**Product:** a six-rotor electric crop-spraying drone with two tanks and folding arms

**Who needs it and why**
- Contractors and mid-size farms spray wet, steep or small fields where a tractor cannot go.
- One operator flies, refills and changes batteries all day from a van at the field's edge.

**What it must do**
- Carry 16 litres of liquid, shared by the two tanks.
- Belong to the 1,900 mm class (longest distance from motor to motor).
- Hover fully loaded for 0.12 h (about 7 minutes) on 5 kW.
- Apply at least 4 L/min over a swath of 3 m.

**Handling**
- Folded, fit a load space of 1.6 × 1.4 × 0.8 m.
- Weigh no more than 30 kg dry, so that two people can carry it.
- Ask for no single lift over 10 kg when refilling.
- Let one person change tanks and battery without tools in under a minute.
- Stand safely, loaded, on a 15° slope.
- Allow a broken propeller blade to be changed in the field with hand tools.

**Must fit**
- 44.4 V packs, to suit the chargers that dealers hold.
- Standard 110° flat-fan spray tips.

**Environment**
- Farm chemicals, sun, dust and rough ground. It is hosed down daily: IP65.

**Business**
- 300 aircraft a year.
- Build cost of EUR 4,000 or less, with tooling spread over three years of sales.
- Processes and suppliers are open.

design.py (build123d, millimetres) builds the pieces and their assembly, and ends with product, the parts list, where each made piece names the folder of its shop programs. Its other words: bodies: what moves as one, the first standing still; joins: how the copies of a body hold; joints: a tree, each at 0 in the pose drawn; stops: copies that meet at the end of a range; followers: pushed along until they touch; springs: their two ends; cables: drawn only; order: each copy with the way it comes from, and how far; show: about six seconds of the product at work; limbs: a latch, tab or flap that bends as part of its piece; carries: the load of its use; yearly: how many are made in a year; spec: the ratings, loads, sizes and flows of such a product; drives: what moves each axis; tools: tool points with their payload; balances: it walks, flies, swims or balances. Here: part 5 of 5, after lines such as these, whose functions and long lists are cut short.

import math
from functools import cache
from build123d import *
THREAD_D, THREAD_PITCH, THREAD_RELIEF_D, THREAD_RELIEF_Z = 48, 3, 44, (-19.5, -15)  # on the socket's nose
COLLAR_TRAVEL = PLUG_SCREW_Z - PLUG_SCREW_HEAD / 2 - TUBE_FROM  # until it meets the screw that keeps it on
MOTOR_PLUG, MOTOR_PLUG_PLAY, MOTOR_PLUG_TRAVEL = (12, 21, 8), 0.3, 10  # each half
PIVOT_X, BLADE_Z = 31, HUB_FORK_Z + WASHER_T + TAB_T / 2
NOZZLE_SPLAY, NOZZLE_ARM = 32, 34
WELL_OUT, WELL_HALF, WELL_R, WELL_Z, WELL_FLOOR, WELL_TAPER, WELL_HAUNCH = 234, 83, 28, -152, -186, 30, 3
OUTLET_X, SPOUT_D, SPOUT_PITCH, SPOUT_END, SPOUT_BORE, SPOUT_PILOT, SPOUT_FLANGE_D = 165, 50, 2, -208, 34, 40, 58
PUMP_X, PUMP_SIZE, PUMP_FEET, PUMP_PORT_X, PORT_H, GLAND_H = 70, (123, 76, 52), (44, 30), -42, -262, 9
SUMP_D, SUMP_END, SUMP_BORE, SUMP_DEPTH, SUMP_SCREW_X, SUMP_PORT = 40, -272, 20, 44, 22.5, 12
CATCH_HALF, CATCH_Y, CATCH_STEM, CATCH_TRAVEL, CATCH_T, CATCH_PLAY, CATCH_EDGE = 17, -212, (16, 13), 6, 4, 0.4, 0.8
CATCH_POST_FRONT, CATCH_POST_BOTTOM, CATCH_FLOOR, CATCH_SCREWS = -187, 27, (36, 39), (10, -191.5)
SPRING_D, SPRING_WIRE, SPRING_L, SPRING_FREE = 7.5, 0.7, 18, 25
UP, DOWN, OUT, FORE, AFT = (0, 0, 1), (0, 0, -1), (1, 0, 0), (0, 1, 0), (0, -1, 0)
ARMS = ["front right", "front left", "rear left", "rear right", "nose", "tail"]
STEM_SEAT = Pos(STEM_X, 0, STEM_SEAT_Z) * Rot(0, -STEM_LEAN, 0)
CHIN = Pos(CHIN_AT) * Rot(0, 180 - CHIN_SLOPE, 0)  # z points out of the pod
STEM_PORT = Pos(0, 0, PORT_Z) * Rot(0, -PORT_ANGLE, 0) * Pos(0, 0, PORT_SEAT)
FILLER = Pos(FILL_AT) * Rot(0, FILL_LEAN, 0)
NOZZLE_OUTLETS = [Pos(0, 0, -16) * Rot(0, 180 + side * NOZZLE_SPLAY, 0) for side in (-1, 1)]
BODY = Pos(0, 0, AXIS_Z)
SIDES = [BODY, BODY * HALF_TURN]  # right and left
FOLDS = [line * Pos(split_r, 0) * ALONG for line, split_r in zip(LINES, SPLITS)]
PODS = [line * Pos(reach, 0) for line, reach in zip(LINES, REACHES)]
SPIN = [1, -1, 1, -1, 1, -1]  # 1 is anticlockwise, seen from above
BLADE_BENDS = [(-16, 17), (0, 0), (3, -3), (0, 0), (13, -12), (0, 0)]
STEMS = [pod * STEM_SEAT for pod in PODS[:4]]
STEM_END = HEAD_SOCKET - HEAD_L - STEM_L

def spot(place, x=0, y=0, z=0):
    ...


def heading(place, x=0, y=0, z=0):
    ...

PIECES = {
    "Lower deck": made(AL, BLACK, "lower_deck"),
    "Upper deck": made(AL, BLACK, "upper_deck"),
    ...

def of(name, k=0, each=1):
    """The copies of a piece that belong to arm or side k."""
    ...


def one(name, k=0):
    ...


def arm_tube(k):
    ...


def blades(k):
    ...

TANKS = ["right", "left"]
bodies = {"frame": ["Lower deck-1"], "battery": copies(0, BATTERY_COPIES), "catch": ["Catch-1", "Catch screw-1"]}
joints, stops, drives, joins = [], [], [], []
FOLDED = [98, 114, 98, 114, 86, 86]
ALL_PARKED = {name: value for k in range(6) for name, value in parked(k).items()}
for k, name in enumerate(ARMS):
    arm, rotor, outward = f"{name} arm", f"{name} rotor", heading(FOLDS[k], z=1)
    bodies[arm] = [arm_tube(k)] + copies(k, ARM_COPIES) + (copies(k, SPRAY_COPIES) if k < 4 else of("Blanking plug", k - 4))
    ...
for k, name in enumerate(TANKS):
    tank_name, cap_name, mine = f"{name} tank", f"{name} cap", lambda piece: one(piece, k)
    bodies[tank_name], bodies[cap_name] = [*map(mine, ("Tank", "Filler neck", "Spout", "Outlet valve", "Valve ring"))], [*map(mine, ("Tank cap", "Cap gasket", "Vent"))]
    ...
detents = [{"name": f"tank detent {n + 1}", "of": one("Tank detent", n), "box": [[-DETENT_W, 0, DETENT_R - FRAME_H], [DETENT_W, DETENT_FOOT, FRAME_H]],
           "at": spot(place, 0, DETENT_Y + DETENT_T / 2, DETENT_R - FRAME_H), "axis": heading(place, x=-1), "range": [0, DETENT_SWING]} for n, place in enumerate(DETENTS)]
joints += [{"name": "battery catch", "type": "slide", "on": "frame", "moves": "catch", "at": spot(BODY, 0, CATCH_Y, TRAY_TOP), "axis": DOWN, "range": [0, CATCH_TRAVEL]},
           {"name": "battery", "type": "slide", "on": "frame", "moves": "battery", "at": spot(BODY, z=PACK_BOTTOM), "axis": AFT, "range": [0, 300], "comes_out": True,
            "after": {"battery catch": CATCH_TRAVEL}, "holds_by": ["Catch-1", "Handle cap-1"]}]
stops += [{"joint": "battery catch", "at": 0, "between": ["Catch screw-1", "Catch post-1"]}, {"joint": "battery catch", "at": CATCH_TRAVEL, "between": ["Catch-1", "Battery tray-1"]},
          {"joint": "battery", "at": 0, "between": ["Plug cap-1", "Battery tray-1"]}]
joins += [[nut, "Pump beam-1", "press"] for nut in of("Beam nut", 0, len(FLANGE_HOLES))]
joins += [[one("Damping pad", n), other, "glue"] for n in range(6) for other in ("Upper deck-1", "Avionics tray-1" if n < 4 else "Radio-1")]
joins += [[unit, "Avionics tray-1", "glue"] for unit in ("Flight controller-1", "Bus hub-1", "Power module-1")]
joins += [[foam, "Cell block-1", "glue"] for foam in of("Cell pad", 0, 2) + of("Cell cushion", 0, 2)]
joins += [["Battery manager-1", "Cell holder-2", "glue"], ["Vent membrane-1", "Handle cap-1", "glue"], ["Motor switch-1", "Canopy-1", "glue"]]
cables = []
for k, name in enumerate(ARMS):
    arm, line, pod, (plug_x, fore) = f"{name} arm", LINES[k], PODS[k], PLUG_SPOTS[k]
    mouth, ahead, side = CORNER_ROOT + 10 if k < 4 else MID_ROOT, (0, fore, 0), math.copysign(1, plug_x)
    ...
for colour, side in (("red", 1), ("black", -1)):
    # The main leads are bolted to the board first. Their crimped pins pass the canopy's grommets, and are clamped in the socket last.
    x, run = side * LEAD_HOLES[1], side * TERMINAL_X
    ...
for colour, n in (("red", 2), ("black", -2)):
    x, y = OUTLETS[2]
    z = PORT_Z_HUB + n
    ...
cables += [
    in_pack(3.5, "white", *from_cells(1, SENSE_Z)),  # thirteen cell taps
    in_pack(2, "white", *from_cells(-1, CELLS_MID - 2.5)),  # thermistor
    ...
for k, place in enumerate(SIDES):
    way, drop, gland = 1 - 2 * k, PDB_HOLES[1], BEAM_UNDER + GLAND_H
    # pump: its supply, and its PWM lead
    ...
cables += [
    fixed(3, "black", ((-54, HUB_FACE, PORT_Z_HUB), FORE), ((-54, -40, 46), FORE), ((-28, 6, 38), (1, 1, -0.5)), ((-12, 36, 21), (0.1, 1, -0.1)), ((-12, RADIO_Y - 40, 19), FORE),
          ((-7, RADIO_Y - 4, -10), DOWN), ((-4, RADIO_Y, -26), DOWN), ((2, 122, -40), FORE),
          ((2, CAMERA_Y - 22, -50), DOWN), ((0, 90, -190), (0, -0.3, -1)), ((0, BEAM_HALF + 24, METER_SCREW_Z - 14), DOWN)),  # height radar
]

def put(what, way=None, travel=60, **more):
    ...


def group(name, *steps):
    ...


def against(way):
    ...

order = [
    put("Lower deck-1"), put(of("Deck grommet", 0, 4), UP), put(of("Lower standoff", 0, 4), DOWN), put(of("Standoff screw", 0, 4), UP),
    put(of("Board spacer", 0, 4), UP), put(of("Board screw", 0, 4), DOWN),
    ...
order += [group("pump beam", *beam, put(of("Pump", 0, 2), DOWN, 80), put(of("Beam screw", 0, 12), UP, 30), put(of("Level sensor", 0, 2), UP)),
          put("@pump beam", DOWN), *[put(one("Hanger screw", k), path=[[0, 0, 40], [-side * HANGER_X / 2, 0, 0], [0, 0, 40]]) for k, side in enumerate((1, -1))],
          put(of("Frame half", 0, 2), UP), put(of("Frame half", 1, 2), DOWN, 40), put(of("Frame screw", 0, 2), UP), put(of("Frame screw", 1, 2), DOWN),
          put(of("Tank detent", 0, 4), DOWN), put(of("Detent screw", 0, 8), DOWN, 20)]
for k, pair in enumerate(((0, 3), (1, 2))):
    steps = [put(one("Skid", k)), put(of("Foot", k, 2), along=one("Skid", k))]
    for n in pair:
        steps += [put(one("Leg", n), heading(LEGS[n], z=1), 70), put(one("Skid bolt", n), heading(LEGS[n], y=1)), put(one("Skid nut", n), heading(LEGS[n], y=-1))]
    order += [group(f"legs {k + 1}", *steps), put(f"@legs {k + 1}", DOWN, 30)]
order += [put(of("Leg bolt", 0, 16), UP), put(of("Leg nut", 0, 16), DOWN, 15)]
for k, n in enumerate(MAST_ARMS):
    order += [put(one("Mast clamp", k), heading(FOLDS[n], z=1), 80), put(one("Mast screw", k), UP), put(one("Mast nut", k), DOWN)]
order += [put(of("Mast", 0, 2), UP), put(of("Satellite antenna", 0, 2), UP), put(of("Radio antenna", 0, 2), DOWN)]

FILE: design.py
for k, name in enumerate(ARMS):
    mine, outward = lambda piece: one(piece, k), heading(FOLDS[k], z=1)
    lower, upper = zip(of("Bearing outer ring", k, 2), of("Bearing inner ring", k, 2))
    propeller = [put(mine("Hub"))]
    for j, blade in enumerate(blades(k)):
        n = 2 * k + j
        under, over = of("Blade washer", n, 2)
        propeller += [group(f"blade {n + 1}", put(blade), put(one("Blade bush", n), UP), put(under, DOWN), put(one("Blade wave washer", n), UP), put(over, UP)), put(f"@blade {n + 1}", UP, 30)]
    order += [
        group(f"{name} propeller", *propeller, put(mine("Hub plate"), UP), put(of("Blade bolt", k, 2), UP), put(of("Blade nut", k, 2), DOWN)),
        put(mine("Hinge socket"), outward), put(mine("Lock screw"), UP), put(of("Hinge screw", k, 2), UP),
        # The shaft is screwed to the bell first: it is 10 into the upper bearing before the magnets reach the stator.
        group(f"{name} bell", put(mine("Motor cap")), put(mine("Magnet ring"), DOWN), put(mine("Motor shaft"), DOWN), put(of("Bell screw", k, 4), UP)),
        # The shaft goes through the upper bearing while a tube backs its inner ring through the empty lower seat.
        # The lower bearing follows under a sleeve on both its rings, with the base held by its four threads and the shaft backed at its pilot.
        group(f"{name} motor", put(mine("Motor base")), put(upper, UP), put(mine("Stator"), UP), put(mine("Wave washer"), UP), put(f"@{name} bell", UP), put(lower, DOWN),
              put(mine("Circlip"), DOWN), put(mine("Pod top"), DOWN), put(mine("Motor saddle"), DOWN), put(of("Motor screw", k, 4), DOWN), put(mine("Phase plug"), UP)),
        group(f"{name} belly", put(mine("Pod belly")), put(mine("Lamp board"), UP), put(mine("Lens"), heading(PODS[k] * CHIN, z=1))),
        group(f"{name} controller", put(mine("Controller case")), *[put(mine(piece), DOWN) for piece in ("Thermal pad", "Phase socket", "Controller board")],
              put(mine("Potting"), in_place="poured")),
        group(f"{name} arm", put(mine("Hinge plug")), put(of("Hinge bush", k, 2)[0], DOWN), put(of("Hinge bush", k, 2)[1], UP), put(mine("Collar ring"), outward, 70),
              put(mine("Lead clamp"), outward, 30), put(mine("Collar"), outward, 100), put(arm_tube(k), outward, 70), put(mine("Tube screw"), DOWN), *([put(mine("Hose clip"), outward, 420)] if k < 4 else []),
              put(f"@{name} motor", UP), put(mine("Saddle cap"), DOWN), put(of("Clamp screw", k, 4), DOWN), put(f"@{name} belly", DOWN), put(of("Belly screw", k, 2), DOWN),
              put(mine("Slot grommet"), UP, 20), put(f"@{name} controller", path=[[-MOTOR_PLUG_TRAVEL * v for v in outward], [0, 0, 90]]),
              put(mine("Controller strap"), DOWN), put(of("Strap screw", k, 2), DOWN),
              put(f"@{name} propeller", UP), put(of("Hub screw", k, 4), UP)),
        put(f"@{name} arm", outward), put(mine("Hinge pin"), UP), *[put(mine(piece), DOWN, 30) for piece in ("Thrust sleeve", "Hinge spring", "Hinge nut")]]
    if k < 4:
        down, tips = heading(STEMS[k], z=-1), [heading(STEMS[k] * outlet, z=1) for outlet in NOZZLE_OUTLETS]
        order += [group(f"{name} stem", put(mine("Stem head")), put(mine("Stem tail"), heading(STEMS[k] * STEM_PORT, z=1)), put(mine("Stem tube"), down), put(mine("Nozzle body"), down),
                        *[put(nozzle, way) for nozzle, way in zip(of("Nozzle", k, 2), tips)]), put(f"@{name} stem", down, 30), put(mine("Stem screw"), heading(STEMS[k], y=1))]
    else:
        order.append(put(one("Blanking plug", k - 4), heading(PODS[k] * STEM_SEAT, z=-1)))

# The body stays open until every lead is plugged in.
order += [
    group("canopy", put("Canopy-1"), put([*of("Lead grommet", 0, 2), "Data grommet-1"], UP)), put("@canopy", UP, 80), put(of("Shell spacer", 1, 4), UP), put("Motor switch-1", UP),
    group("battery tray", put("Battery tray-1"), put("Battery socket-1", FORE), put(of("Socket screw", 0, 2), AFT), put("Catch post-1", DOWN), put(of("Post screw", 0, 2), UP),
          put("Catch spring-1", UP), put("Catch-1", UP), put("Catch screw-1", DOWN)),
    put("@battery tray", UP, 80), put(of("Battery rail", 0, 2), UP), put(of("Rail screw", 0, 4), UP),
]
for k, place in enumerate(SIDES):
    mine, filler = lambda piece: one(piece, k), heading(place * FILLER, z=1)
    order += [group(f"tank {k + 1}", put(mine("Tank")), put(mine("Filler neck"), filler), put(mine("Spout"), DOWN), put(mine("Outlet valve"), DOWN), put(mine("Valve ring"), DOWN, 30),
                    group(f"cap {k + 1}", put(mine("Tank cap")), put(mine("Cap gasket"), against(filler)), put(mine("Vent"), filler)), put(f"@cap {k + 1}", filler)),
              put(f"@tank {k + 1}", UP, 290)]
order += [
    group("plug cap", put("Plug cap-1"), put("Battery plug-1", AFT), put(of("Plug screw", 0, 2), FORE)),
    group("handle cap", put("Handle cap-1"), put("Vent membrane-1", FORE), put("Battery panel-1", AFT), put(of("Panel screw", 0, 3), AFT), put("Handle-1", AFT), put(of("Handle screw", 0, 2), FORE)),
    group("cells", put("Cell block-1"), put("Cell pad-1", DOWN), put("Cell pad-2", UP), put("Cell cushion-1", FORE), put("Cell cushion-2", AFT),
          put("Cell holder-1", FORE), put("Cell holder-2", AFT), put("Battery manager-1", AFT)),
    group("battery", put("Battery case-1"), put("@cells", AFT, 260), put("@plug cap", FORE), put(of("Battery screw", 1, 4), FORE), put("@handle cap", AFT),
          put(of("Battery screw", 0, 4), AFT, 90)),
    put("@battery", AFT, 320, aside={"Catch-1": [0, 0, -CATCH_TRAVEL], "Catch screw-1": [0, 0, -CATCH_TRAVEL]}),
]

# Each tank drains through its valve and sump to the pump's hose; each stem leads from its hose tail to the nozzles.
flows = [{"of": "water", "bar": 0.05, "in": spot(side, OUTLET_X, 0, WELL_Z), "out": spot(side, OUTLET_X, SUMP_D / 2 + 12, PORT_H), "bore": 6} for side in SIDES]
flows += [{"of": "water", "bar": 3.5, "in": spot(stem * STEM_PORT, z=14), "out": spot(stem * Pos(0, 0, STEM_END) * NOZZLE_OUTLETS[0], z=NOZZLE_ARM - 1), "bore": 2.5} for stem in STEMS]

RUN_TURNS = 8
running = {f"{name} rotor": 360 * RUN_TURNS * spin for name, spin in zip(ARMS, SPIN)}
straight = {f"{name} blade {j + 1}": -bend for name, bends in zip(ARMS, BLADE_BENDS) for j, bend in enumerate(bends)}
unscrewed = {f"{name} collar.{move}": value for name in ARMS for move, value in (("slide", COLLAR_TRAVEL), ("turn", 360 * COLLAR_TRAVEL / THREAD_PITCH))}
show = [
    {"move": straight, "seconds": 0.3},
    {"move": running, "seconds": 2.5, "steady": True},
    {"move": {"battery catch": CATCH_TRAVEL, **{f"{name} tank": 160 for name in TANKS}}, "seconds": 0.6},
    {"move": {"battery": 160, **{f"{name} cap": 720 for name in TANKS}}, "seconds": 0.6},
    {"move": {"battery": 0, **{f"{name} {part}": 0 for name in TANKS for part in ("tank", "cap")}}, "seconds": 0.6},
    {"move": {"battery catch": 0, **{name: value + running.get(name, 0) for name, value in ALL_PARKED.items()}, **unscrewed}, "seconds": 1},
    {"move": {f"{name} fold": angle for name, angle in zip(ARMS, FOLDED)}, "seconds": 1.4},
]

product = {
    "name": "Six-rotor spraying drone with twin tanks",
    "yearly": 300,
    "pieces": PIECES,
    "bodies": bodies,
    "joins": joins,
    "joints": joints,
    "stops": stops,
    "drives": drives,
    "springs": [{"copy": "Catch spring-1", "from": ["frame", spot(BODY, 0, CATCH_Y, CATCH_FLOOR[1])], "to": ["catch", spot(BODY, 0, CATCH_Y, CATCH_FLOOR[1] + SPRING_L)]}],
    "limbs": detents,
    "followers": [{"joint": leaf["name"], "between": [leaf["name"], one("Tank", n // 2)], "toward": -1} for n, leaf in enumerate(detents)],
    "tools": [{"on": one("Tank", k), "at": spot(SIDES[k], OUTLET_X), "payload_kg": 8} for k in range(2)],
    "carries": [{"on": of("Tank", 0, 2), "newtons": 157}],
    "balances": True,
    "cables": cables,
    "order": order,
    "show": show,
    # IP65 holds for the sealed and potted units outside; housing and battery only shed spray
    "spec": {"grams": 23500, "volts": 44.4, "watts": 5000, "ip": 65, "run_hours": 0.12, "flows": flows,
             "loads": [{"on": "Hub-1", "newtons": 150, "way": UP, "at": spot(PODS[0], z=BLADE_Z)}]},  # a corner rotor's peak thrust
}
